**Product**

A four-axis SCARA robot with a camera hand, for builders of small assembly cells. They bolt it into their own machines and need one ready unit that picks, turns and places parts.

**Goals**

- Payload 10 kg at the tool shaft, hand included; reach 600 mm; stroke 200 mm
- Top speeds with the hand empty: shoulder 400°/s, elbow 600°/s, lift 2,000 mm/s, tool rotation 1,500°/s
- Swing: shoulder ±115°, elbow ±130°, tool ±270°
- Repeatability ±0.05 mm at the tool
- No drive that the user must readjust in service

**Limits**

- At most 750 mm above its mounting face
- At most 36 kg with the hand, so that two people can place it
- The load must not sink when power fails, nor the part drop when air fails
- Dry indoor cell, guarded, 10 to 40 °C; no oil or grease may drip on parts

**Must fit**

- A shelf 360 mm above the cell's floor: four M10 bolts on 160 x 160 mm, and two 8 mm dowels midway along two opposite sides
- Our present controller: 200 to 230 V, 1.7 kVA, with one 400 W and three 200 W motor outputs
- Customers' own hands, which clamp on a 20 mm h7 shaft over 45 mm
- Parts that hang by a T-lug: head 28 x 24 mm, neck 11 x 15 mm, with two slots for 4 mm pins, each running from 50 to 65 mm from the lug's middle
- For the customer's use, from base to forearm: three 6 mm air lines at 6 bar, and 20 wires ending in D-sub 25 sockets

**Volume and cost**

- 600 a year
- Works cost €6,500 without the controller
- Tooling budget €150,000

---

**What the arm has to carry**

The worst case is full stretch. Shaft and bridge add about 2 kg to the 10 kg payload, so the lift holds 12 × 9.81 = 118 N. I estimate 131 N m of tilt on the shoulder bearing at rest. Lifting at 1 g adds 12 × 9.81 × 0.6 = 71 N m, which makes 202 of the 258 N m allowed. The controller therefore limits a full load to 1 g.

**Getting power to four joints without belts**

1. **A motor at every joint.** Motors in the base with belts along the arms would lighten the forearm, but belts stretch and need retensioning, which the brief rules out. The price is a forearm of about 10 kg.

2. **Two 300 mm links**, one above the other. Each turns on a strain wave gear with its own crossed roller bearing. These gears have practically no backlash, and one unit replaces gearbox and joint bearing.

3. **Frameless motor sets in our own housings.** Complete motors would bring second flanges and bearings, and the wrist needs a 21 mm hole through its motor. Elbow and lift share one 200 W set.

4. **Shoulder: 400 W, 72:1.** Rated torque is 1.25 × 72 × 0.7 = 63 N m, peak 137 N m. At 450°/s the motor turns at 5,400 rpm; the gear allows 5,600. A 100:1 gear would need 6,667 rpm at the brief's 400°/s, and the motor stops at 6,000. Stretched out, the inertia is about 8 kg m², so peak torque reaches 400°/s in 7 × 8 / 137 = 0.4 s.

5. **Elbow: 200 W, 50:1.** Rated torque is 0.64 × 50 × 0.7 = 22 N m, peak 56 N m. The motor's 6,000 rpm gives 720°/s. With about 1.8 kg m², 600°/s takes 10.5 × 1.8 / 56 = 0.34 s.

**Lifting and turning one shaft**

6. **A ball screw beside a ball spline shaft**, 78 mm apart and joined by a bridge. The 16 mm screw has a lead of 25 mm and is driven directly. A 16 mm lead would need 7,500 rpm at 2,000 mm/s. The motor gives 0.64 × 2π × 0.9 / 0.025 = 144.8 N, rated as 144, against 118 N, or an estimated 134 N with friction.

7. **One brake, on the lift.** The other axes move level. The load asks 118 × 0.025 / 2π = 0.47 N m; the brake holds 1.3 N m.

8. **A hollow motor and gear round the spline shaft** turn the tool. At 1,700°/s the motor runs at 1,700 / 6 × 31 = 8,783 rpm, so its winding is made for 9,000 and the gear runs in oil. The motor gives 0.42 × 31 × 0.7 = 9.1 N m, and the gear is rated at 8.8 N m. I estimate that turning with air seals asks 3.6 N m.

**Keeping lines out of the rolling hand**

9. **A swivel on the hand column.** A 16 mm bundle tied to the 30 mm column would wrap π × 46 × 0.75 = 108 mm for each 270°, and twist as well. Instead a sleeve carries camera, valve and bundle. A 12 mm rod in a ball bush on the forearm stops it turning. O-rings seal two air ways into the column.

10. **An outside conduit from base to forearm.** The shoulder's and elbow's gears have solid 12 mm shafts in their hubs, so lines cannot pass through these joints. Harness, user wires, air tubes and earth fill 197 of the conduit's 380 mm².

**Holding a part without air**

11. **Jaws that hook under the T-lug.** Friction grips would drop the part when air fails. The square lips carry the weight, which does not push them apart. Open, they stand 31 mm apart and pass the 28 mm head. Two pistons of 14 mm with 8 mm rods give each finger 2 × 103.7 × 0.6 = 124 N. Guide pins turn the part.

**Links and covers for 600 a year**

12. **Aluminium extrusions for base and arms.** Die castings need a large tool for each link; extrusions need simple dies, which leave the tooling budget for the covers' moulds, and are sawn to length. The upper arm is 120 x 68 mm, with an 18 mm floor and roof for the gear threads. The forearm is 104 x 68 mm, with openings in its roof for its motors.

13. **Shared pieces.** Each arm uses one cap design at both ends, and one stop block serves both joints.

**How the pieces are made**

- Base and arms, 6063: extruded, sawn; gear seats and holes milled; painted with the seats masked
- Head cover, motor can, end caps, ABS: injection-moulded with draft and even walls
- Sheet plates, lids, keepers and sensor dogs, DC01: laser-cut; only the back plate is bent
- Motor housings, 6061: turned, with stator and bearing seats bored in one chucking
- Motor shafts, C45: turned, journals ground together
- End shields, wrist output and nut holder, C45: turned and blackened
- Bridge, swivel, camera bracket and hand plates, 6061: milled
- Hand column, its clamp, centre post, lift retainer, brake cup, elbow cap and wrist cap, 6061: turned
- Stop blocks, C45: milled and zinc-plated; stop collar, C45: turned and zinc-plated
- Jaws, phenolic laminate: milled
- Bought: gears, motor sets, resolvers, bearings, ball screw, spline, brake, gripper, camera, valve, connectors; for the box, the pressure switch and the non-return valve with its vent button

**Putting it together**

1. Build rotors and stators on the bench.
2. Hang the shoulder gear and motor under the upper arm, lower them into the base, and screw them from beneath.
3. Set the elbow gear, forearm and elbow motor from above.
4. Fit the wrist drive, spline shaft, lift motor, screw and bridge, then the head cover.
5. Plug in the harness, draw the conduit over it, and close the other covers.
6. Clamp on the hand, fit the rod's bush, and tie the bundle.

For service, the lift motor and the wrist's stator come out upward with leads and plugs on. Removing the arm means unbolting the base first. The loose robot tips if an arm swings out, as neither arm joint has a brake: the hand must come off and a bracket lock both arms folded to the rear before the bolts come out, and the balance in that pose has to be worked out.

**Check against the brief**

- Reach 600 mm, stroke 200 mm: met by the link lengths and the lift's travel.
- Payload 10 kg: the shoulder bearing allows it, at 1 g; tilt on the elbow and wrist bearings is to be tested. The lift's rated 144 N exceed the estimated 134 N by only 7%, and lifting at 1 g takes over 2 × 118 = 236 N, so the motor's heat over a full-load cycle has to be worked out. The hand takes about 2.3 kg of it.
- Speeds: shoulder, elbow and tool met by motor and gearing, with 450°/s, 720°/s and 1,700°/s. The lift's motor and lead give 2,300 mm/s, but the screw's free top at 5,520 rpm is to be tested. Empty, 2,000 mm/s within the stroke takes 2² / 0.2 = 20 m/s²; the force for that, with the rotor's inertia, is still to be calculated. With 10 kg at 1 g, the 200 mm stroke allows only √(9.81 × 0.2) = 1.4 m/s.
- Swing: ±130°, ±145° and ±360°, met joint by joint. Fully folded, the hand can reach the base, so the controller keeps the shaft 110 mm off it and its inlet. That bars part of the swing asked for: with the elbow at 130° the same way, the shaft stands 63 mm behind the inlet at 115°, and 89 mm from the foot's rear corner at 81°. If the buyer needs these poses, the inlet must move and the hand become slimmer.
- Repeatability: to be tested.
- No readjustment: met; there are no belts.
- Height: 675 mm to the top of the head; how high the conduit rises when the arm folds is to be tested.
- Mass: estimated at 32.5 kg; to be weighed. Two people cannot yet place it safely, as a loose arm that swings out tips it: missed.
- Power failure: met at rest, the brake holds 1.3 N m against 0.47; the drop while it closes is to be tested. The gripper's valve has a spring return, and the outlet that is open without current feeds the closing side, so the jaws stay closed.
- Air failure: the part hangs on the lips at rest; sideways motion without air is to be tested. Only friction would then keep the jaws shut, so a non-return valve ahead of the gripper's valve holds their pressure while a pressure switch stops the arm. The switch opens below 5 bar, where each finger still has 2 × 103.7 × 0.5 = 104 N. Both come in the box: they go into the gripper's air tube where it leaves the bundle for the cell's air line, the switch on the cell's side, as the held pressure would blind it on the other, and the switch is wired in series with the cell's door switches. How long the pressure lasts is to be tested. The jaws can thus still pinch once the air is shut off, so the non-return valve has a vent button, to be pressed before anyone works on the hand.
- Drips: O-rings and lip seals close the gears but for their roller bearings, which rely on the bought units' own seals, and the greased spline shaft runs in the open; to be tested over the temperature range.
- Shelf: pattern met. Even at the top of the stroke the hand reaches about 150 mm below the shelf's top, so the shelf must leave room where the hand swings. At the lowest buffer the guide pins stand 4 mm above the floor. A part hangs lower than that, so the bottom of the stroke cannot be used with a part over a bare floor: there the full 200 mm are missed. Does the buyer need them? Then the shelf must stand higher or the hand become shorter.
- Controller: motor outputs met, one 400 W and three 200 W; driving the wrist's motor at 8,783 rpm is to be tested. The draw on its 1.7 kVA when all axes speed up together needs a sum.
- Tool shaft: met, 20 h7 with 46.8 mm free.
- T-lug and pin slots: lug met, with 31 mm open for the 28 mm head and a 14 x 16 mm throat for the neck. The pins run from 50 to 65 mm, without play at the ends, so the buyer must say whether the slots are measured at the pins' centres; if not, jaws and pins must change. Parts without the lug need another hand.
- Air lines and wires: met, by three 6 mm tubes on 10 bar unions and 20 wires between D-sub 25 sockets.
- Works cost and tooling: not costed; both need quotes before release. Extrusions, shared pieces and the common 200 W set serve them; the 72:1 gear, cut to order, works against them.

Two more trade-offs. The end stops bear peak drive torque, but must be renewed after a crash at full speed. Whether they catch the stretched arm's ½ × 8 × 7.85² = 247 J is not shown; bolts and pads must be sized for it. The spline nut is bonded in its holder to remove play, so both are replaced together.

**Not yet in the model that follows**

- Bracket for the arms: holds up its release.
- Higher shelf or shorter hand; moved inlet and slimmer hand; other jaws and pins: these wait for the buyer's answers, and hold it up until then.

design.py (build123d, millimetres) builds the pieces and their assembly, and ends with product, the parts list, where each made piece names the folder of its shop programs. Its other words: bodies: what moves as one, the first standing still; joins: how the copies of a body hold; joints: a tree, each at 0 in the pose drawn; stops: copies that meet at the end of a range; loops: pins that close a linkage; couples: gears, screws, belts and cables; cables: drawn only; order: each copy with the way it comes from, and how far; show: about six seconds of the product at work; stands: false if it is held, hung or bolted down; mounted: what a wall, door or bench holds; carries: the load of its use; yearly: how many are made in a year; spec: the ratings, loads, sizes and flows of such a product; drives: what moves each axis; tools: tool points with their payload; unit: two parts of one bought reducer or screw. Part 1 of 5:

FILE: design.py
"""Beltless four-axis SCARA robot: 600 mm reach, 200 mm stroke, 10 kg payload, with a camera hand."""

import functools
import math
from collections import namedtuple

from build123d import *


UPPER_REACH, FORE_REACH, STROKE = 300, 300, 200
SHOULDER_RANGE, ELBOW_RANGE, ROLL_RANGE = 130, 145, 360
SHOULDER_ANGLE, ELBOW_ANGLE, DROP = -25, 40, 27
HAND_ANGLE = -SHOULDER_ANGLE - ELBOW_ANGLE
OVERRUN = 2  # from each end of the stroke to its buffer
LIFT_RANGE = (DROP - STROKE - OVERRUN, DROP + OVERRUN)
SHELF_Z = 360  # the other heights are taken from the cell's shelf, to whose edge the base is bolted
BASE_H, GEAR_GAP, ARM_H, OVERALL_H = 159, 28, 68, 675
UPPER_Z = BASE_H + GEAR_GAP
FORE_Z = UPPER_Z + ARM_H + GEAR_GAP

# ---- Fits, sheet and mouldings ----
SLIP, BOND, EASY, TIGHT = 0.03, 0.05, 0.1, 0.01  # off a spigot, a bonded seat and a housing; onto a bearing's journal
LEAD_IN = 0.5
RAMP, LOW_LEAD_IN = (0.5, 1.4), (0.3, 0.3)  # deep, long: 20 degrees for bearings and seals, and a chamfer for a low step
FACING_STOCK = 0.8  # on those faces of the extrusions that carry a gear or stand on the shelf
Circlip = namedtuple("Circlip", "shaft t groove slot width lug gap")  # DIN 471
COLLAR_CIRCLIP = Circlip(20, 1.2, 19, 1.3, 2.6, 4, 3.6)
STOP_DOWEL, COLUMN_DOWEL, HAND_DOWEL = (6, 20), (5, 50), (4, 12)  # ISO 8734 m6: diameter, length
SHEET, THICK_SHEET = 2, 3
SHIM = 0.5  # DIN 988; its thickness is chosen at assembly, so that the cover nips the outer rings of a bearing pair
WALL, THIN_WALL, DRAFT = 2.5, 2, math.tan(math.radians(1))
WELL_D, BOSS_D, INSERT_D, INSERT_L = 6.2, 10, 5, 8

# ---- Base: an extrusion that runs from front to rear ----
BASE_FRONT, BASE_REAR, BASE_W = 63, -137, 128
FOOT_W, FOOT_H, FLARE_W, FLARE_H = 182, 20, 136, 55
BASE_ROOM_W, BASE_ROOF = 96, 25
FOOT_HOLES = [(x, y) for x in (BASE_FRONT - 20, BASE_REAR + 20) for y in (-80, 80)]  # for M10 bolts on ISO 7089 washers
FOOT_DOWELS = [((BASE_FRONT + BASE_REAR) / 2, y) for _, y in FOOT_HOLES[:2]]  # 8 H7, for the shelf's ISO 8734 dowels
PANEL_SCREWS = [(y, z) for y in (-55, 55) for z in (10, BASE_H - 9)]
BASE_CONDUIT_X = -113
LIFTING_BOLTS = [(-89, -38), (-89, 38)]
INLET_AT, REAR_SOCKET_AT, EARTH_AT = (24, 45), (0, 120), (-8, 72)  # y, z on the rear plate
REAR_UNIONS = [(-36, 34 + 20 * k) for k in range(3)]

# ---- Arms: extrusions with bowed sides and a crease, closed by moulded caps ----
Arm = namedtuple("Arm", "width start end room_w floor roof cap_screw_y")
UPPER = Arm(120, -56, UPPER_REACH + 48, 88, 18, 18, 51)  # hollow
FORE = Arm(104, -70, FORE_REACH + 52, 88, 13, 11, 43)  # hollow
ARM_BOW, CREASE_Z, CREASE = 5, 18, 1
CAP_DEPTH, CAP_SAG, CAP_BOW, CAP_SCREW_Z = 20, 8, 3.5, (5.5, ARM_H - 5.5)
SEAT_Z = FORE.floor - 1  # the motors' seats in the forearm's floor
SCREW_OFFSET = 78
SCREW_X = FORE_REACH - SCREW_OFFSET
DECK_X, DECK_L, DECK_W = 115, 106, 88
DECK_SCREWS = [(DECK_X + x, y) for x in (-47, 47) for y in (-38, 38)]
HATCH_L, HATCH_W = 96, 64
FORE_CONDUIT_X, DECK_SOCKET_X = 95, 129
DECK_UNIONS = [(150, y) for y in (-22, 0, 22)]

# ---- Covers ----
HEAD_H = OVERALL_H - FORE_Z - ARM_H
HEAD_REAR, HEAD_STEP, HEAD_FRONT = -113, -50, 51  # from the spline shaft
HEAD_W, HEAD_TOP_W, HEAD_SETBACK, HEAD_DRAFT = 93, 84, 4, math.tan(math.radians(0.6))
PLINTH_REAR_H, PLINTH_FRONT_H, STEP_R, STEP_BLEND = 31, 13, 22, 8
NOSE = [(47, 0), (43, 150), (30, 303)]  # x, z
NOSE_R, CROWN_R = 22, 10
RIM_LAND = 0.8  # inside it the rim is chamfered, to find the back plate
BACK_X, BACK_FOOT_L, BACK_FOOT_W, BACK_HEEL = HEAD_REAR + 2, 20, 84, 6
BACK_SCREWS = [(BACK_X - 14, y) for y in (-30, 30)]
STAYS = [(y, 33, 140) for y in (-24, 24)] + [(y, 300, 110) for y in (-28, 28)]  # y, z, length
LEDGE_AT, LEDGE_T = (-46, 36.3, 3.25), 2.2  # the tip of each ledge in the cover's foot, which slides under the keepers
KEEPER_X, KEEPER_W, KEEPER_GAPS = (14, 41.5), 83, (5.5, 5)  # the gaps under the front and the rear one
KEEPER_SCREWS = [(35, y) for y in (-30, 30)]
CAN_X, CAN_D, CAN_H = FORE_REACH - 85, 86, 70
SKIRT_W, SKIRT_H, CAN_SCREW = 89, 16, 39
ELBOW_CAP_D, ELBOW_CAP_H, ELBOW_CAP_T = 88, 23, 3
ELBOW_FLANGE_W, ELBOW_FLANGE_D, ELBOW_FLANGE_T = 90, 112, 5
ELBOW_CAP_PCD = 101

# ---- Strain wave gears, hat type, each in its crossed roller bearing
Gear = namedtuple("Gear", "ratio od ring_z height inner_d teeth cup pilot outer_pcd outer_n first inner_pcd m outer_seal inner_seal")
# At full speed the shoulder's, whose ratio is cut to order, turns at 5400 rpm (5600 allowed in grease), and the elbow's at 6000 (6500).
# The wrist's is the stock size 17 at 30 to 1. It turns at 8783 rpm, and so runs in oil (10000 allowed).
SHOULDER_GEAR = Gear(72, 112, 14, 30, 88, 10, 63.5, 88, 102, 12, 0, 79, 4, 91, 67)
ELBOW_GEAR = Gear(50, 95, 14, 30, 70, 10, 50.8, 72, 86, 12, 0, 62, 3, 76, 53)
WRIST_GEAR = Gear(30, 80, -2, 23, 60, 8, 43.2, 58, 72, 8, 22.5, 54, 3, 62, 46)
PILOT, BRIM_T, CUP_T = 2, 3, 0.6
ROLLER, INNER_N = 3, 12
CORD, GROOVE_W, GROOVE_DEPTH = 1.5, 2, 1.2
WAVE_HUB, WAVE_BORE = (3, 15), 12
END_WASHER = (4.3, 20, 4)  # bore, outside, thickness; it bridges the wave generator's bore
KEY, BRAKE_KEY, NUT_KEY = (4, 10, 2.5), (3, 10, 1.8), (4, 8, 2.5)  # DIN 6885: width, length, depth in the shaft
WAVE_Z, WRIST_WAVE_HUB, WRIST_WAVE_BORE, WRIST_FLAT = 1, (2, 12), 28, 13
OUTPUT_D, OUTPUT_T, OUTPUT_FLANGE_D, OUTPUT_FLANGE_T = 48, 11, 63, 4  # it closes the wrist gear's toothed end

# ---- Motors, built from frameless sets; z = 0 is the flange's face and the shaft points to +z
Frameless = namedtuple("Frameless", "od stack turns gap_d bore")
# The sets allow 6000 rpm. The wrist's is a shorter stack of the 200 W set's laminations, wound and banded for 9000.
SET_400W, SET_200W = Frameless(70, 25, 5, 51, 40), Frameless(60, 18, 4.5, 43, 33)
WRIST_SET = SET_200W._replace(stack=13)
Bearing = namedtuple("Bearing", "bore od width")  # ISO 15
FRONT_BEARING, REAR_BEARING, WRIST_BEARING, BRIDGE_BEARING = Bearing(15, 32, 9), Bearing(12, 28, 8), Bearing(30, 42, 7), Bearing(17, 35, 10)
MOTOR_SEAL, WRIST_SEAL, OUTPUT_SEAL = Bearing(15, 26, 7), Bearing(30, 38, 5), Bearing(24, 32, 4)  # DIN 3760
REAR_WAVE, WRIST_WAVE = (27.6, 23, 0.3, 1.4), (41.6, 35, 0.5, 2)  # outside, inside, sheet, working height
FLANGE_T, COLLAR_T, NOSE_D = 8, 5, 40
LIFT_COLLAR_T = 10  # the lift's motor stands on it, high enough for its tail to clear the can
NOSE_L, SPIGOT_L, STACK_Z = 4, 3, -20
FRONT_BEARING_Z, SEAL_Z = -14, -4.5
ELBOW_NOSE_D, ELBOW_NOSE_L = 51, 8  # the oval wave generator goes in ahead of it, through the same bore
NOSE_GROOVE = (ELBOW_NOSE_D - 2 * GROOVE_DEPTH, (ELBOW_NOSE_L - GROOVE_W) / 2)  # diameter, lower edge
RESOLVER_D, RESOLVER_T, RESOLVER_GAP_D = 52, 7, 36.6
RESOLVER_BORE, LID_PCD, LID_D = 8, 59, 65.5
BRAKE_D, BRAKE_L, BRAKE_PCD, BRAKE_BORE = 56, 14.5, 50, 10
BRAKE_CUP_BORE, BRAKE_CUP_LAP, BRAKE_CUP_GRIP = BRAKE_D + 1, 11, 2.3


class Motor(namedtuple("Motor", "set body_d flange_d pcd reach brake_room collar_t")):
    """reach: from the flange's face to the gear's."""

    stack_z = property(lambda m: STACK_Z - m.set.stack)
    bearing_z = property(lambda m: m.stack_z - 7 - REAR_BEARING.width)
    pocket_z = property(lambda m: m.bearing_z - (6 if m.brake_room else 3))
    resolver_z = property(lambda m: m.pocket_z - m.brake_room - 2 - RESOLVER_T)
    shaft_z = property(lambda m: m.resolver_z + 0.5)
    tail_z = property(lambda m: m.resolver_z - 6)


SHOULDER_MOTOR = Motor(SET_400W, 76, 94, 86, NOSE_L, 0, COLLAR_T)
ELBOW_MOTOR = Motor(SET_200W, 66, 84, 76, SEAT_Z - PILOT, 0, COLLAR_T)
LIFT_MOTOR = Motor(SET_200W, 66, 84, 76, 0, BRAKE_L + 4.5, LIFT_COLLAR_T)
ADAPTER_D, ADAPTER_PCD, ADAPTER_T = 118, 107, FLANGE_T + NOSE_L + PILOT

# ---- Lift: the motor turns the ball screw directly, and the bridge carries the spline shaft ----
LIFT_BOSS_D, RETAINER_L, RETAINER_PCD = 54, 24, 43
LIFT_NUT_Z, LOCK_NUT_T = 2 * FRONT_BEARING.width, 5
LIFT_THREAD_END = LIFT_NUT_Z + LOCK_NUT_T + 2
RELIEF = (13.4, LIFT_NUT_Z - 1.5, LIFT_NUT_Z + 0.5)  # behind the M15 x 1 thread: diameter, from, to
LIFT_FLATS, BRAKE_KEY_Z = LIFT_MOTOR.body_d + 0.4, LIFT_MOTOR.pocket_z - 6
COUPLING_D, COUPLING_L, COUPLING_BORE = 26, 30, 12
COUPLING_Z, COUPLING_SCREW_X = 28, 9.2
CROSS_PIN, CROSS_PIN_ZS = (4, 24, 0.8), (COUPLING_L / 4, 3 * COUPLING_L / 4)  # ISO 8752: diameter, length, wall
BALL_SCREW_D, BALL_SCREW_L, LEAD = 16, 282, 25  # 5520 rpm at full speed
BALL_NUT_D, BALL_NUT_L, BALL_FLANGE_D = 32, 38, 53
BALL_FLANGE_T, BALL_FLANGE_W, BALL_NUT_PCD = 10, 38, 42
BUFFER_D, BUFFER_L = 25, 26
BRIDGE_FRONT, BRIDGE_REAR, BRIDGE_W = 23, -105, 48
BRIDGE_T, BRIDGE_STEP, BRIDGE_LIP = 24, -48, 4
BRIDGE_PCD = 48
LIFT_MOTOR_Z = SEAT_Z + LIFT_COLLAR_T + FLANGE_T
BRIDGE_Z = FORE_Z + LIFT_MOTOR_Z + COUPLING_Z + COUPLING_L + BUFFER_L + BALL_FLANGE_T - LIFT_RANGE[0]

# ---- Wrist
WRIST_D, WRIST_PLATE_T, WRIST_SPIGOT_L, WRIST_TOP = 80, 3, 1.5, 57
WRIST_STACK_Z, WRIST_BEARING_Z, WRIST_SEAL_Z = 25, (7, 45), -3
WRIST_CAP_D, WRIST_CAP_H, WRIST_CAP_PCD = 68, 29, 61
WRIST_RESOLVER_Z, HOLLOW_D = 66, 21
WRIST_JOURNAL = WRIST_BEARING.bore + 1.5 * TIGHT  # m5
WRIST_GEAR_Z = -WRIST_PLATE_T - WRIST_GEAR.height
WRIST_NUT_M, WRIST_NUT_D, WRIST_NUT_Z = 26, 35, WRIST_RESOLVER_Z + RESOLVER_T
WRIST_RELIEF = (24.4, WRIST_NUT_Z - 1.5, WRIST_NUT_Z + 0.5)  # behind the M26 x 1 thread: diameter, from, to
# A second ring nut, at 20 N m, clamps the wave generator to its shoulder with 4 kN: that holds 6 N m, and the gear's peak asks 0.74.
WAVE_NUT_Z, WAVE_SHOULDER_Z = (WRIST_GEAR_Z + z for z in WRIST_WAVE_HUB)
WAVE_THREAD_END, WAVE_FLAT_END = WAVE_NUT_Z - LOCK_NUT_T - 0.8, WAVE_SHOULDER_Z - 1
WAVE_RELIEF = (WRIST_RELIEF[0], WAVE_NUT_Z - 0.5, WAVE_NUT_Z + 1.5)
OIL_WAY_X = (WRIST_BEARING.od + WRIST_SET.od) / 4
HOLDER_Z = WRIST_GEAR_Z - OUTPUT_T
OUTPUT_SEAL_Z = HOLDER_Z + PILOT + 1
HOLDER_D, HOLDER_L, HOLDER_FLANGE_D, HOLDER_FLANGE_T, HOLDER_PCD = 36, 50, 49, 10, 42.5
SPLINE_D, SPLINE_BORE, SPLINE_NUT_D = 20, 12, 30
SPLINE_NUT_L, TOOL_SEAT_L = 50, 48  # the tool seat is 20 h7
TOOL_FLAT_X, TOOL_FLAT_Z, TOOL_FLAT_L = 9, 9, 7  # a sunk flat, 19 across, clocks the hand and keeps it on
STOP_COLLAR_D, STOP_COLLAR_T, CUSHION_D, CUSHION_T = 40, 13, 28, 4
NUT_KEY_Y = SPLINE_NUT_D / 2 - NUT_KEY[2]  # the floor of the spline nut's keyway
NUT_SLOT, NUT_SLOT_Y = (NUT_KEY[0], 7, NUT_KEY[1] + 0.2), SPLINE_NUT_D / 2 + 0.2  # the holder's keyway: width, length, depth; its middle
SLIT, PINCH_X, PINCH_Y = 1.5, 15, 5
SHAFT_END_Z = FORE_Z + HOLDER_Z - HOLDER_L - CUSHION_T - STOP_COLLAR_T - TOOL_SEAT_L - LIFT_RANGE[1]
SPLINE_L = BRIDGE_Z + BRIDGE_LIP - SHAFT_END_Z

# ---- Stops, home sensors and fittings ----
STOP_L, STOP_W, STOP_H = 16, 28, GEAR_GAP - 1
PAD_W, PAD_T = STOP_L, 6
SHOULDER_STOP_X, ELBOW_STOP_X, STOP_SCREW_Y = 66, 58, 7.5
STOP_BOLT_D, STOP_SLEEVE_H, STOP_MARGIN = 13, 4, 1.5  # the bolts meet the pads so many degrees past the range
SHOULDER_STOP_BOLT, ELBOW_STOP_BOLT = (73, SHOULDER_RANGE), (62, ELBOW_RANGE)  # radius, range
SENSOR, SHOULDER_SENSOR_X, ELBOW_SENSOR_X = (8, 20, 8), -64, -55
SENSOR_GRIP, SENSOR_GAP = 6, 1
SENSOR_WAY_D, SENSOR_WAY_Y, WRIST_SENSOR_WAY_X = 10, 21, FORE_REACH - 33  # each sensor's plug passes its hole
SENSOR_SPACER = OUTPUT_T + HOLDER_FLANGE_T + WRIST_GEAR.ring_z - SENSOR[2] - SENSOR_GAP
DOG_L, DOG_W = 20.5, 12
FITTING_M, FITTING_AF, FITTING_H = 25, 36, 52
FITTING_IN, CONDUIT_IN = 10, 20
UNION_M, UNION_AF, UNION_OUT, UNION_IN = 12, 14, 15, 14
DSUB, DSUB_SHELL, DSUB_CUT, DSUB_PITCH = (12.5, 53), (10.7, 41.3), (11.4, 42.5), 47  # D-sub 25, IEC 60807-3
JACK_POST = (5, 3, 5, 6)  # length, thread, flats, stud
BASE_EARTH_AT, FORE_EARTH_AT, ARCH_EARTH_AT = (-32, 0), (80, -20), (-126, -22)  # the last is the base's stud for the forearm
LUG_T, LUG_L, LUG_BARREL = 0.75, 11, 3.3

# ---- Plugs: a tower for each core and screen. The towers and the height of its rib let each into its own port only
Series = namedtuple("Series", "pitch tower rating")
POWER_SERIES, MOTOR_SERIES, SIGNAL_SERIES = Series(3, 2.3, "600 V 10 A"), Series(4.2, 3.5, "600 V 10 A"), Series(2, 1.5, "50 V 2 A")
Plug = namedtuple("Plug", "columns rows series rib")
PLUGS = {
    "Supply power plug": Plug(5, 3, POWER_SERIES, -3),  # 12 phases and the screen
    "Supply signal plug": Plug(9, 5, SIGNAL_SERIES, -2),  # 43 cores and the screen
    "Harness power plug": Plug(3, 4, POWER_SERIES, 1.5),  # 9 phases and the screen
    "Harness signal plug": Plug(7, 5, SIGNAL_SERIES, 4),  # 32 cores and the screen
    **{f"Motor plug {code}": Plug(1, 3, MOTOR_SERIES, rib) for code, rib in zip("ABC", (-4.2, 0, 4.2))},
    **{f"Resolver plug {code}": Plug(3, 3, SIGNAL_SERIES, rib) for code, rib in zip("ABC", (-2, 0, 2))},  # 8 cores and the screen
    **{f"Lead plug {code}": Plug(1, 3, SIGNAL_SERIES, rib) for code, rib in zip("AC", (-2, 2))},  # a home sensor's 3 cores
    "Lead plug B": Plug(1, 2, SIGNAL_SERIES, -1),  # the brake's 2
}
PLUG_L, PLUG_WALL, TOWER_L = 8, 0.8, 7
BLOCK, PORT_Z, BASE_BLOCK_X, FORE_BLOCK_X = (22, 82, 19), 9, -65, 133
REAR_PORTS = {"Motor plug A": -24, "Harness power plug": -10, "Harness signal plug": 8, "Resolver plug A": 25, "Lead plug A": 36}  # y
BASE_PORTS = {"Supply power plug": -30, "Supply signal plug": 30}  # in the front of the base's block
FORE_PORTS = {"Motor plug C": -35, "Motor plug B": -19, "Lead plug B": -3, "Resolver plug B": 10, "Resolver plug C": 23, "Lead plug C": 36}

# ---- Cables ----
CONDUIT_D, CONDUIT_BORE, BUNDLE_D, TUBE_D, HAND_TUBE_D, CAMERA_LEAD_D = 24, 22, 16, 6, 4, 4
SUPPLY_D, HARNESS_D, USER_D, POWER_D = 9, 7, 4.5, 3.5
SENSE_D, SIGNAL_D, EARTH_D = 3, 2, 2.2
# Where each line lies in the conduit: outward from the middle of the arch, and to the left
HARNESS_LANES, USER_LANES, TUBE_LANES = [(-5.2, -3.9), (-5.2, 3.9)], [(5.6, 4.8), (0.6, 7.6)], [(1.7, 0), (6.6, -3.7), (1, -7.3)]
EARTH_LANE = (-3.4, -8.6)
BASE_TWIST = 25  # of these lanes in the base's fitting
HARNESS_POST_D, HARNESS_POST_L, HARNESS_POST_GAP = 8, 40, 6.4  # at each end the harness is tied to a post so far behind it
BASE_POST_X, FORE_POST_X = (x + way * HARNESS_LANES[0][0] - HARNESS_POST_GAP for x, way in ((BASE_CONDUIT_X, -1), (FORE_CONDUIT_X, 1)))
PHASES = ("red", "white", "black")
CABLE_BEND = 3.2  # radius, in diameters
# The conduit's arch: link, share of the way from fitting to fitting, height, slope
ARCH = [
    ("base", 0.02, 400, 82), ("upper arm", 0.18, 568, 43), ("upper arm", 0.385, 625, 15), ("upper arm", 0.56, 633, -1),
    ("upper arm", 0.705, 620, -20), ("upper arm", 0.83, 585, -42), ("forearm", 0.93, 523, -61)
]
BUNDLE_BESIDE, CAMERA_LEAD_BESIDE = (-19, -6), (-14, 2.5)  # aside and inward from the conduit
TIES = (1, 3, 4, 5)  # the places of the arch where the bundle is tied to it
# The places of the bundle's loop, from the forearm's root. It swings wide of the arm, for the slack that the lift takes
BUNDLE_LOOP = [
    (49, -17, 241), (74, -175, 144), (94, -283, 68), (137, -312, 32), (206, -309, -2), (264, -273, -14), (330, -180, -31), (360, -90, -70)
]
CONTROLLER_PLUG_D, CONTROLLER_PLUG_X, TRAIL_X, TRAIL_YS = 32, -185, -265, (INLET_AT[0], -29)  # under the shelf
BUNDLE_END = [(51, -41, 62), (0, -39, 40), (-36, -39, 38), (-82, -27, 41)]  # on the hand's swivel
LOOP_TIES, LOOP_CLIP = (0, 3, -4, -3), -2  # the places of the loop that have a tie, and the one that is clipped to the camera's bracket
CLIP_X, CLIP_Y, CLIP_Z = BUNDLE_END[LOOP_CLIP]
CLIP_W, CLIP_GRIP, CLIP_POST_L = 10, 3, 50
CLIP_D, CLIP_L, TIE_W = BUNDLE_D + 3.2, 22, 4.8

# ---- Hand; z = 0 is the spline shaft's end ----
COLUMN_D, COLUMN_FLANGE_D = 30, 46
COLUMN_FLANGE_T, COLUMN_PCD, COLUMN_TOP = 14, 38, 46.5
COLUMN_NECK_D, COLUMN_SLIT_L = 24, 21
CLAMP_SCREWS, CLAMP_SEAT_Y = [(15.5, COLUMN_TOP - down) for down in (16, 6)], 6  # x, z
HAND_PLATE_Z, HAND_PLATE_T, HAND_PLATE_X, HAND_PLATE_Y = -61, 8, (-42, 27), (-24, 33)
HAND_POSTS, POST_L = [(x, y) for x in (-21, 21) for y in (-17, 17)], 30
CENTRE_POST_D, CENTRE_POST_IN, COLUMN_DOWEL_AT = 22, 7, (12, 12)  # post and dowel pass the hand plate, and enter column and gripper plate
CENTRE_POST_BORE, TUBE_WINDOW_D = 18, 15  # the gripper's tubes come down inside the post, and leave it at the back
GRIPPER_PLATE = (56, 46, 14)
GRIPPER, GRIP_STROKE, GRIPPER_RODS, ROD_D = (56, 40, 60), 15, [(-9, -20), (9, -42)], 8
GRIPPER_Z = HAND_PLATE_Z - HAND_PLATE_T - POST_L - GRIPPER_PLATE[2]
JAW_W, JAW_T, JAW_H = 56, 25, 87
JAW_WINDOW, JAW_GAP, FINGER_T = (31, 25, 73), 0.5, 8  # window: width, top, bottom
JAW_Z, PIN_L, PIN_DEPTH = -GRIPPER[2] - 1 - FINGER_T, 24, 10
JAW_BOLT_X, JAW_BOLT_GRIP, GRIP_PAD = 20, 18, (2, 8, 12)
# The work hangs by a T-lug, whose head, 28 x 24, lies on the lips in the jaws' window. The lips close round its neck, 11 x 15
JAW_THROAT = (14, 16, 3.5)  # half of it is cut in each lip: length, width, corner radius
CAMERA, CAMERA_X, CAMERA_Z = (29, 29, 42), -57, -30
CAMERA_Y = HAND_PLATE_Y[1] + CAMERA[1] / 2  # behind its bracket, where its field clears the open jaws
LENS_D, LENS_L = 30, 41
C_MOUNT = 25.4
BRACKET_T, BRACKET_TOP = 8, 78
VALVE, VALVE_X, VALVE_Z = (16, 11, 25), -25, 63

# ---- Swivel: a sleeve on the column that goes with the lift but does not roll. It carries bundle, camera and valve,
# and is a two-way rotary union for the gripper's air
SWIVEL_BEARING, SWIVEL_D, SWIVEL_Z = Bearing(COLUMN_D, 37, 4), 40, (-46, 22)
INNER_SHOULDER_D, OUTER_SHOULDER_D, JOURNAL_TOP = 32, 35, SWIVEL_Z[1] + 2
LAND_D, GLAND_D = COLUMN_D + 0.2, COLUMN_D + 2.6
GALLERY_D, GALLERY_W, GALLERY_PITCH = 27, 3, 10
GLAND_ZS = [SWIVEL_Z[0] + 7 + k * GALLERY_PITCH for k in range(3)]
GALLERY_ZS, LAND_TOP = [z + GALLERY_PITCH / 2 for z in GLAND_ZS[:2]], GLAND_ZS[-1] + 3
AIR_WAY_X, AIR_WAY_D, PORT_FACE_Y, PORT_FLANK = 4.4, 2.5, 21, 40
PUSH_IN_M, PUSH_IN_THREAD, PUSH_IN_D, PUSH_IN_L = 5, 4, 8, 16
# A rod in the swivel's tail runs in a ball bush on the forearm's far side, and keeps the swivel from turning
SWIVEL_ANGLE, TAIL_W, TAIL_Z, TAIL_BLEND = -15, 24, -8, 10.5
TORQUE_ROD_D, TORQUE_ROD_L, TORQUE_ROD_Y, TORQUE_ROD_IN = 12, 415, 68, 25
BUSH, BUSH_BLOCK, BUSH_AXIS_H, BUSH_WING_T, BUSH_PITCH = (21, 30), (42, 36, 28), 15, 24, (30.5, 26)  # SC12UU
BUSH_X, BUSH_Z = FORE_REACH - TORQUE_ROD_Y * math.sin(math.radians(SWIVEL_ANGLE)), 37
BUSH_SEAT_Y, BUSH_SEAT_W = TORQUE_ROD_Y * math.cos(math.radians(SWIVEL_ANGLE)) - BUSH_AXIS_H, BUSH_BLOCK[0] + 2 * EASY

# ======== Holes ========

UP, DOWN, AHEAD = (0, 0, 1), (0, 0, -1), (1, 0, 0)
BACK, LEFT, RIGHT = (-1, 0, 0), (0, 1, 0), (0, -1, 0)
STAND, HANG = (Align.CENTER, Align.CENTER, Align.MIN), (Align.CENTER, Align.CENTER, Align.MAX)
PITCH = {3: 0.5, 4: 0.7, 5: 0.8, 6: 1, 8: 1.25, 12: 1, 15: 1, 17: 1, 25: 1.5, 26: 1, C_MOUNT: C_MOUNT / 32}
CLEAR, SUNK = {3: 3.4, 4: 4.5, 5: 5.5, 10: 11}, {3: 6.5, 4: 8, 5: 10}
# kind: "through", "sunk" (flat floor), "tapped" (drilled on past the thread), "tapped through" (threaded to the hole's end),
# "blind" (ends in the drill's point), "reamed", "opening" (milled, with a lead-in) or "seat" (bored, with a lead-in)
Holes = namedtuple("Holes", "kind d depth along points")


def polar(radius, angle, z=0, x=0):
    return (x + radius * math.cos(math.radians(angle)), radius * math.sin(math.radians(angle)), z)


def circle_of(pcd, count, z, first=None, x=0):
    return [polar(pcd / 2, (180 / count if first is None else first) + 360 * k / count, z, x) for k in range(count)]


def level(points, z):
    return [(x, y, z) for x, y in points]


def outer_circle(gear, z, x=0):
    return circle_of(gear.outer_pcd, gear.outer_n, z, gear.first, x)


def inner_circle(gear, z):
    return circle_of(gear.inner_pcd, INNER_N, z, 0)


def adapter_circle(z):
    return [polar(ADAPTER_PCD / 2, end + a, z) for end in (0, 180) for a in (-45, -15, 15, 45)]


def stop_screws(x, z):
    return [(x, y, z) for y in (-STOP_SCREW_Y, STOP_SCREW_Y)]


def stop_bolts(bolt, z, x=0):
    radius, swing = bolt
    angle = swing + STOP_MARGIN + math.degrees(math.asin((STOP_W / 2 + PAD_T + STOP_BOLT_D / 2) / radius))
    return [polar(radius, side * angle, z, x) for side in (-1, 1)]


def cross_holes(d, zs):
    """For the coupling's pins, across a round of that diameter."""
    return Holes("through", CROSS_PIN[0], d, RIGHT, [(0, d / 2, z) for z in zs])


def dowel_holes(dowel, along, points, spare=0):
    """Half the dowel is pressed home in a hole that is reamed under size; the other piece's is over size, with depth to spare."""
    return Holes("reamed", dowel[0] + (SLIP if spare else -TIGHT), dowel[1] / 2 + spare, along, points)


def cap_screws(arm, x):
    return [(x, side * arm.cap_screw_y, z) for side in (-1, 1) for z in CAP_SCREW_Z]


def lead_hole(d, outside, inside, angle, z):
    return Holes("through", d, (outside - inside) / 2 + 1, polar(-1, angle), [polar(outside / 2, angle, z)])


def housing_holes(motor, lead_angle):
    return {
        "flange screws": Holes("through", CLEAR[4], motor.collar_t, DOWN, circle_of(motor.pcd, 4, -FLANGE_T)),
        "power lead": lead_hole(5, motor.body_d, motor.set.od - 3, lead_angle, motor.stack_z - 3.5),
    }


def tail_holes(motor, lead_angle):
    return {
        "lid screws": Holes("tapped", 3, 7, UP, circle_of(LID_PCD, 3, motor.tail_z, 0)),
        "resolver lead": lead_hole(4, motor.body_d, RESOLVER_D, lead_angle, motor.tail_z + 3.2),
    }


def brake_cup_holes(what, kind, d, depth, outside):
    """For the two radial screws that hold the brake's cup."""
    return {
        f"{side} {what}": Holes(kind, d, depth, way, [(0, -way[1] * outside / 2, LIFT_MOTOR.pocket_z + 5)])
        for side, way in (("left", RIGHT), ("right", LEFT))
    }


def block_holes(x, earths, post_x, floor):
    """Two sunk screws hold a connector block on a floor; the others are earth studs. The harness's post stands behind the block."""
    points = [(x, y, 0) for _, y, _ in BLOCK_THREADS.points] + level(earths, 0)
    return {
        "block screws": Holes("through", CLEAR[4], floor, UP, points),
        "block screw heads": Holes("sunk", SUNK[4], floor - BLOCK_GRIP, UP, points),
        "harness post": Holes("tapped through", 4, floor, UP, [(post_x, 0, 0)]),
    }


BLOCK_THREADS, BLOCK_GRIP = Holes("tapped through", 4, 9, UP, [(0, y, 0) for y in (-22, 22)]), 8
BUSH_THREADS = Holes("tapped through", 5, 12, UP, [(u * BUSH_PITCH[0] / 2, v * BUSH_PITCH[1] / 2, 0) for u in (-1, 1) for v in (-1, 1)])
LIFT_LEADS, LIFT_LEAD_R = (200, 180, 160), 42  # power, brake, resolver
SHOULDER_LEADS, WRIST_LEADS = (210, 150), (205, 150)  # power, resolver
BASE_HOLES = {
    "adapter seat": Holes("seat", ADAPTER_D, ADAPTER_T, DOWN, [(0, 0, BASE_H)]),
    "motor opening": Holes("opening", SHOULDER_MOTOR.flange_d + 1, BASE_ROOF - ADAPTER_T + 4, DOWN, [(0, 0, BASE_H - ADAPTER_T)]),
    "adapter screws": Holes("through", CLEAR[5], BASE_ROOF - ADAPTER_T, DOWN, adapter_circle(BASE_H - ADAPTER_T)),
    "stop bolts": Holes("tapped", 8, 18, DOWN, stop_bolts(SHOULDER_STOP_BOLT, BASE_H)),
    "lifting bolts": Holes("tapped", 8, 18, DOWN, level(LIFTING_BOLTS, BASE_H)),
    "sensor screw": Holes("tapped", 3, 7, DOWN, [(SHOULDER_SENSOR_X, 0, BASE_H)]),
    "sensor lead": Holes("through", SENSOR_WAY_D, BASE_ROOF, DOWN, [(SHOULDER_SENSOR_X, SENSOR_WAY_Y, BASE_H)]),
    "conduit": Holes("tapped through", FITTING_M, BASE_ROOF, DOWN, [(BASE_CONDUIT_X, 0, BASE_H)]),
    "foot bolts": Holes("through", CLEAR[10], FOOT_H, UP, level(FOOT_HOLES, 0)),
    "foot dowels": Holes("reamed", 8, 12, UP, level(FOOT_DOWELS, 0)),
    "driver ways": Holes("through", CLEAR[10], FOOT_H, UP, adapter_circle(0)),
    **block_holes(BASE_BLOCK_X, [BASE_EARTH_AT, ARCH_EARTH_AT], BASE_POST_X, FOOT_H),
    "front plate": Holes("tapped", 4, 9, BACK, [(BASE_FRONT, y, z) for y, z in PANEL_SCREWS]),
    "rear plate": Holes("tapped", 4, 9, AHEAD, [(BASE_REAR, y, z) for y, z in PANEL_SCREWS]),
}
UPPER_HOLES = {
    "shoulder pilot": Holes("seat", SHOULDER_GEAR.pilot, PILOT + 0.5, UP, [(0, 0, 0)]),
    "shoulder gear": Holes("tapped", 4, 10, UP, outer_circle(SHOULDER_GEAR, 0)),
    "stop block": Holes("tapped through", 5, UPPER.floor, UP, stop_screws(SHOULDER_STOP_X, 0)),
    "stop dowel": dowel_holes(STOP_DOWEL, UP, [(SHOULDER_STOP_X, 0, 0)], 1),
    "elbow pilot": Holes("seat", ELBOW_GEAR.pilot, PILOT + 0.5, DOWN, [(UPPER_REACH, 0, ARM_H)]),
    "elbow gear": Holes("tapped", 3, 10, DOWN, outer_circle(ELBOW_GEAR, ARM_H, UPPER_REACH)),
    "stop bolts": Holes("tapped through", 8, UPPER.roof, DOWN, stop_bolts(ELBOW_STOP_BOLT, ARM_H, UPPER_REACH)),
    "front cap": Holes("tapped", 3, 7, BACK, cap_screws(UPPER, UPPER.end)),
    "rear cap": Holes("tapped", 3, 7, AHEAD, cap_screws(UPPER, UPPER.start)),
}
FORE_HOLES = {
    "elbow gear seat": Holes("seat", ELBOW_GEAR.inner_d, PILOT, UP, [(0, 0, 0)]),
    "elbow motor bore": Holes("seat", ELBOW_NOSE_D, FORE.floor - PILOT, UP, [(0, 0, PILOT)]),
    "wrist pilot": Holes("seat", WRIST_SET.od, FORE.floor, UP, [(FORE_REACH, 0, 0)]),
    "elbow gear": Holes("through", CLEAR[3], FORE.floor - PILOT, UP, inner_circle(ELBOW_GEAR, PILOT)),
    "wrist gear": Holes("through", CLEAR[3], FORE.floor, UP, outer_circle(WRIST_GEAR, 0, FORE_REACH)),
    "motor screws": Holes(
        "tapped through", 4, FORE.floor, UP, circle_of(ELBOW_MOTOR.pcd, 4, 0) + circle_of(LIFT_MOTOR.pcd, 4, 0, x=SCREW_X)
    ),
    **block_holes(FORE_BLOCK_X, [FORE_EARTH_AT], FORE_POST_X, FORE.floor),
    "can screws": Holes("tapped", 3, 7, UP, [(CAN_X + x, y, 0) for x in (-CAN_SCREW, CAN_SCREW) for y in (-CAN_SCREW, CAN_SCREW)]),
    "sensor screw": Holes("tapped", 3, 7, UP, [(ELBOW_SENSOR_X, 0, 0)]),
    "stop block": Holes("tapped through", 5, FORE.floor, UP, stop_screws(ELBOW_STOP_X, 0)),
    "stop dowel": Holes("reamed", STOP_DOWEL[0] + SLIP, FORE.floor + 1, UP, [(ELBOW_STOP_X, 0, 0)]),
    "sensor leads": Holes(
        "through", SENSOR_WAY_D, FORE.floor, UP, [(ELBOW_SENSOR_X, SENSOR_WAY_Y, 0), (WRIST_SENSOR_WAY_X, WRIST_GEAR.outer_pcd / 2, 0)]
    ),
    "elbow opening": Holes("opening", ELBOW_MOTOR.flange_d + 1, ARM_H - SEAT_Z, DOWN, [(0, 0, ARM_H)]),
    "wrist opening": Holes("opening", WRIST_D + 1, ARM_H - SEAT_Z, DOWN, [(FORE_REACH, 0, ARM_H)]),
    "elbow motor pilot": Holes("seat", ELBOW_NOSE_D, SEAT_Z - PILOT, DOWN, [(0, 0, SEAT_Z)]),
    "lift motor pilot": Holes("seat", LIFT_MOTOR.body_d, SEAT_Z, DOWN, [(SCREW_X, 0, SEAT_Z)]),
    "elbow gear heads": Holes("sunk", SUNK[3], 3.5, DOWN, inner_circle(ELBOW_GEAR, SEAT_Z)),
    "elbow cap": Holes("tapped through", 3, FORE.roof, DOWN, circle_of(ELBOW_CAP_PCD, 4, ARM_H)),
    "deck and back plate": Holes(
        "tapped through", 4, FORE.roof, DOWN, level(DECK_SCREWS + [(FORE_REACH + x, y) for x, y in BACK_SCREWS], ARM_H)
    ),
    "keepers": Holes("tapped through", 4, FORE.roof, DOWN, [(FORE_REACH + end * x, y, ARM_H) for end in (1, -1) for x, y in KEEPER_SCREWS]),
    "bush screws": Holes(
        "tapped through", 4, BUSH_SEAT_Y - FORE.room_w / 2, RIGHT,
        [(BUSH_X + x, BUSH_SEAT_Y, BUSH_Z + z) for x, z, _ in BUSH_THREADS.points]
    ),
    "front cap": Holes("tapped", 3, 7, BACK, cap_screws(FORE, FORE.end)),
    "rear cap": Holes("tapped", 3, 7, AHEAD, cap_screws(FORE, FORE.start)),
}
# The lift's and the wrist's motor go straight in and out with their leads and plugs on. The back plate's foot and the head cover the ways.
LEAD_WINDOW = (SCREW_X - 33, 34, 42, FORE.floor + 1)  # x, length, width, depth from below
FORE_WINDOWS = {  # likewise from the top
    "hatch": (DECK_X, HATCH_L, HATCH_W, FORE.roof + 1),
    "lift opening": (SCREW_X, LIFT_FLATS + 1, LIFT_FLATS + 1, ARM_H - SEAT_Z),
    "way for the lift's leads": (*LEAD_WINDOW[:3], FORE.roof + 1),
    "way for the wrist's lead": (FORE_REACH - WRIST_D / 2, 44, 48, FORE.roof + 1),
}
WINDOW_R = 9
ADAPTER_HOLES = {
    "base screws": Holes("tapped through", 5, ADAPTER_T, UP, adapter_circle(-FLANGE_T)),
    "gear screws": Holes("through", CLEAR[4], ADAPTER_T - PILOT, UP, inner_circle(SHOULDER_GEAR, -FLANGE_T)),
    "gear screw heads": Holes("sunk", SUNK[4], 4.5, UP, inner_circle(SHOULDER_GEAR, -FLANGE_T)),
    "housing screws": Holes("tapped", 4, 8.5, UP, circle_of(SHOULDER_MOTOR.pcd, 4, -FLANGE_T)),
}
END_THREAD = Holes("tapped", 4, 11, DOWN, [])
FLANGE_HOLES = {"motor screws": Holes("through", CLEAR[4], FLANGE_T, DOWN, circle_of(ELBOW_MOTOR.pcd, 4, 0))}
SHOULDER_HOUSING_HOLES = housing_holes(SHOULDER_MOTOR, SHOULDER_LEADS[0]) | tail_holes(SHOULDER_MOTOR, SHOULDER_LEADS[1])
ELBOW_HOUSING_HOLES = housing_holes(ELBOW_MOTOR, 40) | tail_holes(ELBOW_MOTOR, -40)
BRAKE_CUP_THREADS = brake_cup_holes("cup screw", "tapped", 3, 7, BRAKE_CUP_BORE)
LIFT_HOUSING_HOLES = {
    **housing_holes(LIFT_MOTOR, LIFT_LEADS[0]),
    **BRAKE_CUP_THREADS,
    "brake screws": Holes("tapped", 3, 7, UP, circle_of(BRAKE_PCD, 3, LIFT_MOTOR.pocket_z, 0)),
}
BRAKE_CUP_HOLES = {
    **tail_holes(LIFT_MOTOR, LIFT_LEADS[2]),
    **brake_cup_holes("screw", "through", CLEAR[3], (LIFT_MOTOR.body_d - BRAKE_D) / 2, LIFT_MOTOR.body_d),
    **brake_cup_holes("screw head", "sunk", SUNK[3], (LIFT_MOTOR.body_d - BRAKE_CUP_BORE) / 2 - BRAKE_CUP_GRIP, LIFT_MOTOR.body_d),
    "brake lead": lead_hole(5, LIFT_MOTOR.body_d, BRAKE_CUP_BORE, LIFT_LEADS[1], LIFT_MOTOR.pocket_z - 11),
}
LIFT_HOLDER_HOLES = FLANGE_HOLES | {"retainer screws": Holes("tapped", 3, 7, DOWN, circle_of(RETAINER_PCD, 4, LIFT_NUT_Z, 0))}
RETAINER_HOLES = {
    "screws": Holes("through", CLEAR[3], RETAINER_L, DOWN, circle_of(RETAINER_PCD, 4, RETAINER_L, 0)),
    "screw heads": Holes("sunk", SUNK[3], 4, DOWN, circle_of(RETAINER_PCD, 4, RETAINER_L, 0)),
}
ELBOW_CAP_HOLES = {"screws": Holes("through", CLEAR[3], ELBOW_FLANGE_T, UP, circle_of(ELBOW_CAP_PCD, 4, 0))}
WRIST_PLATE_HOLES = {
    "gear screws": Holes("through", CLEAR[3], WRIST_PLATE_T, UP, outer_circle(WRIST_GEAR, -WRIST_PLATE_T)),
    "oil way": Holes("through", 3, SEAT_Z + 2, UP, [(OIL_WAY_X, 0, -WRIST_PLATE_T - WRIST_SPIGOT_L)]),
    "oil plug": Holes("tapped", 4, 7.5, DOWN, [(OIL_WAY_X, 0, SEAT_Z + SPIGOT_L)]),
}
OUTPUT_HOLES = {
    "spline screws": Holes("through", CLEAR[3], OUTPUT_FLANGE_T, UP, inner_circle(WRIST_GEAR, WRIST_GEAR_Z - OUTPUT_FLANGE_T)),
    "holder screws": Holes("tapped", 3, 7, UP, circle_of(HOLDER_PCD, 6, HOLDER_Z, 0)),
}
WRIST_HOUSING_HOLES = {
    "gear screws": Holes("tapped", 3, 7, UP, outer_circle(WRIST_GEAR, SEAT_Z)),
    "cap screws": Holes("tapped", 3, 7, DOWN, circle_of(WRIST_CAP_PCD, 3, WRIST_TOP, 0)),
    "power lead": lead_hole(5, WRIST_D, WRIST_SET.od - 3, WRIST_LEADS[0], WRIST_STACK_Z + WRIST_SET.stack + 3.5),
}
WRIST_CAP_HOLES = {
    "screws": Holes("through", 4, WRIST_CAP_H, DOWN, circle_of(WRIST_CAP_PCD, 3, WRIST_TOP + WRIST_CAP_H, 0)),
    "resolver lead": lead_hole(4, WRIST_CAP_D, RESOLVER_D, WRIST_LEADS[1], WRIST_RESOLVER_Z + RESOLVER_T + 6.5)._replace(depth=11),
}
HOLDER_HOLES = {
    "gear screws": Holes("through", CLEAR[3], HOLDER_FLANGE_T, DOWN, circle_of(HOLDER_PCD, 6, 0, 0)),
    "key screw": lead_hole(4, HOLDER_FLANGE_D, HOLDER_D, 90, -HOLDER_FLANGE_T / 2)._replace(kind="tapped through"),
}
BRIDGE_HOLES = {
    "bearing seat": Holes("seat", BRIDGE_BEARING.od, BRIDGE_T - BRIDGE_LIP + SHIM, DOWN, [(0, 0, BRIDGE_T)]),
    "shaft opening": Holes("opening", 28, BRIDGE_LIP - SHIM, DOWN, [(0, 0, BRIDGE_LIP - SHIM)]),
    "nut seat": Holes("seat", BALL_NUT_D, BRIDGE_T + SHEET, DOWN, [(-SCREW_OFFSET, 0, BRIDGE_T + SHEET)]),
    "cover screws": Holes("tapped", 3, 7, DOWN, circle_of(BRIDGE_PCD, 4, BRIDGE_T)),
    "nut screws": Holes("tapped", 4, 11, UP, [polar(BALL_NUT_PCD / 2, a, 0, -SCREW_OFFSET) for a in (30, 150, 210, 330)]),
}
STOP_HOLES = {
    "screws": Holes("through", CLEAR[5], STOP_H, UP, stop_screws(0, -STOP_H)),
    "screw heads": Holes("sunk", SUNK[5], 8, UP, stop_screws(0, -STOP_H)),
    "dowel": dowel_holes(STOP_DOWEL, DOWN, [(0, 0, 0)]),
}


def pinch_holes(places, m, seat_y):
    """Screws across a slit at y = 0, at each x, z."""
    radius = STOP_COLLAR_D / 2
    return {
        "pinch heads": Holes("sunk", SUNK[m], radius - seat_y, LEFT, [(x, -radius, z) for x, z in places]),
        "pinch shanks": Holes("sunk", CLEAR[m], seat_y, LEFT, [(x, -seat_y, z) for x, z in places]),
        "pinch threads": Holes("tapped through", m, 16, LEFT, [(x, 0, z) for x, z in places]),
    }

def air_holes(what, side, z):
    """From a fitting under the column up to the gallery at z."""
    mouth, reach = [(side * AIR_WAY_X, 0, RECESS_Z)], GALLERY_D / 2 - AIR_WAY_X
    return {
        f"{what} port": Holes("tapped", PUSH_IN_M, 6, UP, mouth),
        f"{what} way": Holes("blind", PUSH_IN_M - PITCH[PUSH_IN_M], z + GALLERY_W / 2 - RECESS_Z, UP, mouth),
        f"{what} cross hole": Holes("blind", AIR_WAY_D, reach, (-side, 0, 0), [(side * GALLERY_D / 2, 0, z)]),
    }


COLLAR_HOLES = pinch_holes([(PINCH_X, STOP_COLLAR_T / 2)], 5, PINCH_Y)
CLAMP_HOLES = pinch_holes(CLAMP_SCREWS, 4, CLAMP_SEAT_Y)
RECESS_Z = HAND_PLATE_Z + CENTRE_POST_IN + 0.3
COLUMN_HOLES = air_holes("opening", -1, GALLERY_ZS[0]) | air_holes("closing", 1, GALLERY_ZS[1]) | {
    "plate screws": Holes("tapped", 4, 9, UP, circle_of(COLUMN_PCD, 4, HAND_PLATE_Z, 0)),
    "set screw": Holes("tapped through", 6, COLUMN_D / 2 - TOOL_FLAT_X, BACK, [(COLUMN_D / 2, 0, TOOL_FLAT_Z)]),
    "dowel": Holes("reamed", COLUMN_DOWEL[0] - TIGHT, 7, UP, [(*COLUMN_DOWEL_AT, HAND_PLATE_Z)]),
}
BRACKET_Y = HAND_PLATE_Y[1] - BRACKET_T
CLIP_SEAT_Y = BRACKET_Y - CLIP_POST_L
BRACKET_SCREWS, BRACKET_DOWELS = (
    [(-TAIL_W / 2, BRACKET_Y + BRACKET_T / 2, (TAIL_Z + SWIVEL_Z[1] + side * apart) / 2) for side in (-1, 1)] for apart in (8, 21)
)
SWIVEL_HOLES = {
    "lower seat": Holes("seat", SWIVEL_BEARING.od, SWIVEL_BEARING.width, UP, [(0, 0, SWIVEL_Z[0])]),
    "lower relief": Holes("sunk", OUTER_SHOULDER_D, SWIVEL_BEARING.width + LEAD_IN, UP, [(0, 0, SWIVEL_Z[0])]),
    "land": Holes("seat", LAND_D, LAND_TOP - SWIVEL_Z[0], UP, [(0, 0, SWIVEL_Z[0] + SWIVEL_BEARING.width + LEAD_IN)]),
    "upper seat": Holes("seat", SWIVEL_BEARING.od, SWIVEL_BEARING.width, DOWN, [(0, 0, SWIVEL_Z[1])]),
    "upper relief": Holes("sunk", OUTER_SHOULDER_D, SWIVEL_Z[1] - LAND_TOP, DOWN, [(0, 0, SWIVEL_Z[1])]),
    "rod": Holes("reamed", TORQUE_ROD_D - 3 * TIGHT, TORQUE_ROD_IN, DOWN, [(0, TORQUE_ROD_Y, SWIVEL_Z[1])]),
    "ports": Holes("tapped through", PUSH_IN_M, PORT_FACE_Y - COLUMN_D / 2 + 1, RIGHT, [(0, PORT_FACE_Y, z) for z in GALLERY_ZS]),
    "set screw's way": Holes("through", 7, 4, BACK, [(SWIVEL_D / 2, 0, TOOL_FLAT_Z)]),
    "bracket screws": Holes("through", CLEAR[4], TAIL_W, AHEAD, BRACKET_SCREWS),
    "bracket dowels": dowel_holes(HAND_DOWEL, AHEAD, BRACKET_DOWELS, 1),
}
TUBE_WINDOW = Holes("through", TUBE_WINDOW_D, CENTRE_POST_D / 2 - 3, RIGHT, [(0, CENTRE_POST_D / 2, POST_L / 2)])
HAND_PLATE_HOLES = {
    "column screws": Holes("through", CLEAR[4], HAND_PLATE_T, DOWN, circle_of(COLUMN_PCD, 4, 0, 0)),
    "post screws": Holes("through", CLEAR[4], HAND_PLATE_T, DOWN, level(HAND_POSTS, 0)),
    "pilot": Holes("seat", CENTRE_POST_D, HAND_PLATE_T + 1, DOWN, [(0, 0, 0)]),
    "column dowel": Holes("reamed", COLUMN_DOWEL[0] + SLIP, HAND_PLATE_T + 1, DOWN, [(*COLUMN_DOWEL_AT, 0)]),
}
GRIPPER_THREADS = Holes("tapped through", 5, 10, DOWN, [(x, 0, 0) for x in (-18, 18)])
GRIPPER_DOWELS = dowel_holes(HAND_DOWEL, DOWN, [(0, y, 0) for y in (-15.5, 15.5)])
GRIPPER_SCREWS = [(x, y, GRIPPER_PLATE[2]) for x, y, _ in GRIPPER_THREADS.points]
GRIPPER_PLATE_HOLES = {
    "posts": Holes("tapped through", 4, GRIPPER_PLATE[2], DOWN, level(HAND_POSTS, GRIPPER_PLATE[2])),
    "gripper screws": Holes("through", CLEAR[5], GRIPPER_PLATE[2], DOWN, GRIPPER_SCREWS),
    "screw heads": Holes("sunk", SUNK[5], 3, DOWN, GRIPPER_SCREWS),
    "pilot": Holes("seat", CENTRE_POST_D, CENTRE_POST_IN, DOWN, [(0, 0, GRIPPER_PLATE[2])]),
    "column dowel": Holes("reamed", COLUMN_DOWEL[0] + SLIP, 7, DOWN, [(*COLUMN_DOWEL_AT, GRIPPER_PLATE[2])]),
    "gripper dowels": Holes(
        "reamed", HAND_DOWEL[0] + SLIP, GRIPPER_PLATE[2] + 1, DOWN, [(x, y, GRIPPER_PLATE[2]) for x, y, _ in GRIPPER_DOWELS.points]
    ),
}
CAMERA_THREADS = Holes("tapped through", 3, 5, RIGHT, [(x, CAMERA[1] / 2, CAMERA[2] - 7) for x in (-10, 10)])
VALVE_THREADS = Holes("tapped through", 3, 5, RIGHT, [(x, VALVE[1] / 2, 7) for x in (-4, 4)])
BRACKET_HOLES = {
    "camera screws": Holes(
        "through", CLEAR[3], BRACKET_T, RIGHT, [(CAMERA_X + x, BRACKET_Y + BRACKET_T, CAMERA_Z + z) for x, _, z in CAMERA_THREADS.points]
    ),
    "valve screws": Holes(
        "through", CLEAR[3], BRACKET_T, RIGHT, [(VALVE_X + x, BRACKET_Y + BRACKET_T, VALVE_Z + z) for x, _, z in VALVE_THREADS.points]
    ),
    "clip post": Holes("tapped through", 4, BRACKET_T, RIGHT, [(CLIP_X, BRACKET_Y + BRACKET_T, CLIP_Z)]),
    "edge screws": Holes("tapped", 4, 13, BACK, BRACKET_SCREWS),
    "dowels": dowel_holes(HAND_DOWEL, BACK, BRACKET_DOWELS),
}
FINGER_THREAD = Holes("tapped through", 5, FINGER_T, UP, [(JAW_BOLT_X, 0, JAW_Z)])
FINGER_DOWELS = dowel_holes(HAND_DOWEL, UP, [(x, 0, JAW_Z) for x in (9, 42)])
JAW_HOLES = {
    "finger screws": Holes("tapped", 4, 13, DOWN, [(JAW_W - 6, y, 0) for y in (-6, 6)]),
    "guide pin": Holes("reamed", 4, PIN_DEPTH, UP, [(JAW_W - 6, 0, -JAW_H)]),
    "bolt": Holes("through", CLEAR[5], JAW_BOLT_GRIP, DOWN, [(JAW_BOLT_X, 0, 0)]),
    "bolt head": Holes("sunk", SUNK[5], JAW_H - JAW_BOLT_GRIP, UP, [(JAW_BOLT_X, 0, -JAW_H)]),
    "dowels": dowel_holes(HAND_DOWEL, DOWN, [(x, y, 0) for x, y, _ in FINGER_DOWELS.points], 1),
}
LIFT_PIN_HOLE = cross_holes(COUPLING_BORE, [COUPLING_Z + CROSS_PIN_ZS[0]])


def aim(point, along, back=0.0):
    """The place of a screw or drill whose -z points along the hole, so far back from its mouth."""
    return Plane(Vector(point) - Vector(along) * back, z_dir=-Vector(along)).location


def seats(frame, holes, grip=0.0):
    return [frame * aim(point, holes.along, grip) for point in holes.points]


def drilled_depth(holes):
    """A blind thread or reamed hole is drilled on past its end."""
    return holes.depth + {"tapped": 3 * PITCH.get(holes.d, 0), "reamed": 1.5}.get(holes.kind, 0)


def drilled_size(holes):
    reaming = (0.1 if holes.d < 5 else 0.2) * (holes.kind == "reamed")
    return round(holes.d - (PITCH[holes.d] if "tapped" in holes.kind else reaming), 1)


def drillings(*rows):
    """What these rows of holes take out of a piece."""
    cuts = []
    for holes in rows:
        with BuildPart() as cut:
            Cylinder(holes.d / 2, holes.depth, align=HANG)
            if holes.kind in ("tapped", "reamed"):
                Cylinder(drilled_size(holes) / 2, drilled_depth(holes), align=HANG)
            if holes.kind in ("seat", "opening"):
                Cone(holes.d / 2, holes.d / 2 + LEAD_IN, LEAD_IN, align=HANG)
        cuts += [aim(point, holes.along) * cut.part for point in holes.points]
    return cuts


def stepped(start, steps, outward):
    """A turned contour as radius, z. Corners that stand out get a lead-in.

    steps: (diameter, z where it ends); a third entry is that step's chamfer, or its ramp, which even a low step gets.
    """
    points = []
    for k, (d, end, *own) in enumerate(steps):
        for z, other, way in ((start, k - 1, 1), (end, k + 1, -1)):
            proud = outward * (d - steps[other][0]) / 2 if 0 <= other < len(steps) else d
            lead_in = own[0] if own else LEAD_IN
            deep, long, least = (*lead_in, lead_in[0]) if isinstance(lead_in, tuple) else (lead_in, lead_in, 1.8)
            points += [(d / 2 - outward * deep, z), (d / 2, z + way * long)][::way] if deep and proud > least else [(d / 2, z)]
        start = end
    return points


def turned(start, outside, inside=None):
    """The half section of a round piece, from its outer and inner steps; both rise along z from start."""
    with BuildSketch(Plane.XZ) as half:
        Polygon(*stepped(start, outside, 1), *stepped(start, inside or [(0, outside[-1][1])], -1)[::-1], align=None)
    return half.sketch


# ======== Outer shapes ========


def arm_outline(arm, inset=0.0):
    """The arm's section, across by up: flat top and bottom, bowed sides that step in below the crease."""
    half, low, high = arm.width / 2 - inset, inset, ARM_H - inset
    edge, over, under = half - ARM_BOW + 1, (half - 1, CREASE_Z + CREASE), (half - 1 - CREASE, CREASE_Z)
    with BuildSketch() as section:
        with BuildLine():
            Line((0, low), (edge, low))
            Line((edge, low), under)
            Line(under, over)
            ThreePointArc(over, (half, ARM_H / 2), (edge, high))
            Line((edge, high), (0, high))
            mirror(about=Plane.YZ)
        make_face()
        fillet([v for v in section.vertices() if abs(abs(v.X) - edge) < 0.01], max(2 - inset, 0.8))
    return section.sketch


def cap_body(arm, wall):
    """An end cap's outside, or with a wall the room in it: the arm's section under a crown that is curved both ways."""
    start, plan_r = -1 if wall else 0, (arm.width / 2) ** 2 / (2 * CAP_SAG)
    tip, pivot = CAP_DEPTH - wall, CAP_DEPTH - plan_r
    with BuildPart() as body:
        loft([Plane.YZ.offset(x) * arm_outline(arm, wall + 2 * DRAFT * x) for x in (start, CAP_DEPTH + 1)], ruled=True)
        with BuildSketch(Plane.XZ):
            with BuildLine():
                over = (tip - 0.7, CREASE_Z + CREASE)
                ThreePointArc(over, (tip, ARM_H / 2), (tip - CAP_BOW, ARM_H + 1))
                Polyline(
                    (tip - CAP_BOW, ARM_H + 1), (-CAP_DEPTH, ARM_H + 1), (-CAP_DEPTH, -1),
                    (tip - CAP_BOW - CREASE, -1), (tip - 0.7 - CREASE, CREASE_Z), over
                )
            make_face()
        crown = revolve(axis=Axis((pivot, 0, 0), (0, 0, 1)), revolution_arc=60, mode=Mode.PRIVATE)
        add(crown.rotate(Axis((pivot, 0, 0), (0, 0, 1)), -30), mode=Mode.INTERSECT)
    return body.part


def head_section(x, inset, top, radius):
    """The head across the arm at x: it narrows upward, and forward by its draft."""
    less, lean, low = inset + (x - HEAD_REAR) * HEAD_DRAFT, (HEAD_W - HEAD_TOP_W) / 2 / HEAD_H, -5
    foot, crown = HEAD_W / 2 - less - lean * low, HEAD_W / 2 - less - lean * top
    with BuildSketch(Plane.YZ.offset(x)) as section:
        Polygon((-foot, low), (foot, low), (crown, top), (-crown, top), align=None)
        if radius:
            fillet(section.vertices().group_by(Axis.Y)[-1], radius)
    return section.sketch


def head_ell(y, grow):
    """The L that the head's spine and plinth make from the side."""
    slope = (PLINTH_FRONT_H - PLINTH_REAR_H) / (HEAD_FRONT - HEAD_STEP)
    corner, far, top = (HEAD_STEP + grow, PLINTH_REAR_H + grow * (1 + slope)), HEAD_FRONT + 20, HEAD_H + 20
    toe = (far, corner[1] + slope * (far - corner[0]))
    with BuildSketch(Plane.XZ.offset(-y)) as side:
        Polygon((HEAD_REAR - 20, -20), (far, -20), toe, corner, (corner[0], top), (HEAD_REAR - 20, top), align=None)
        fillet(side.vertices().sort_by_distance((*corner, 0))[0], STEP_R - grow)
    return side.sketch
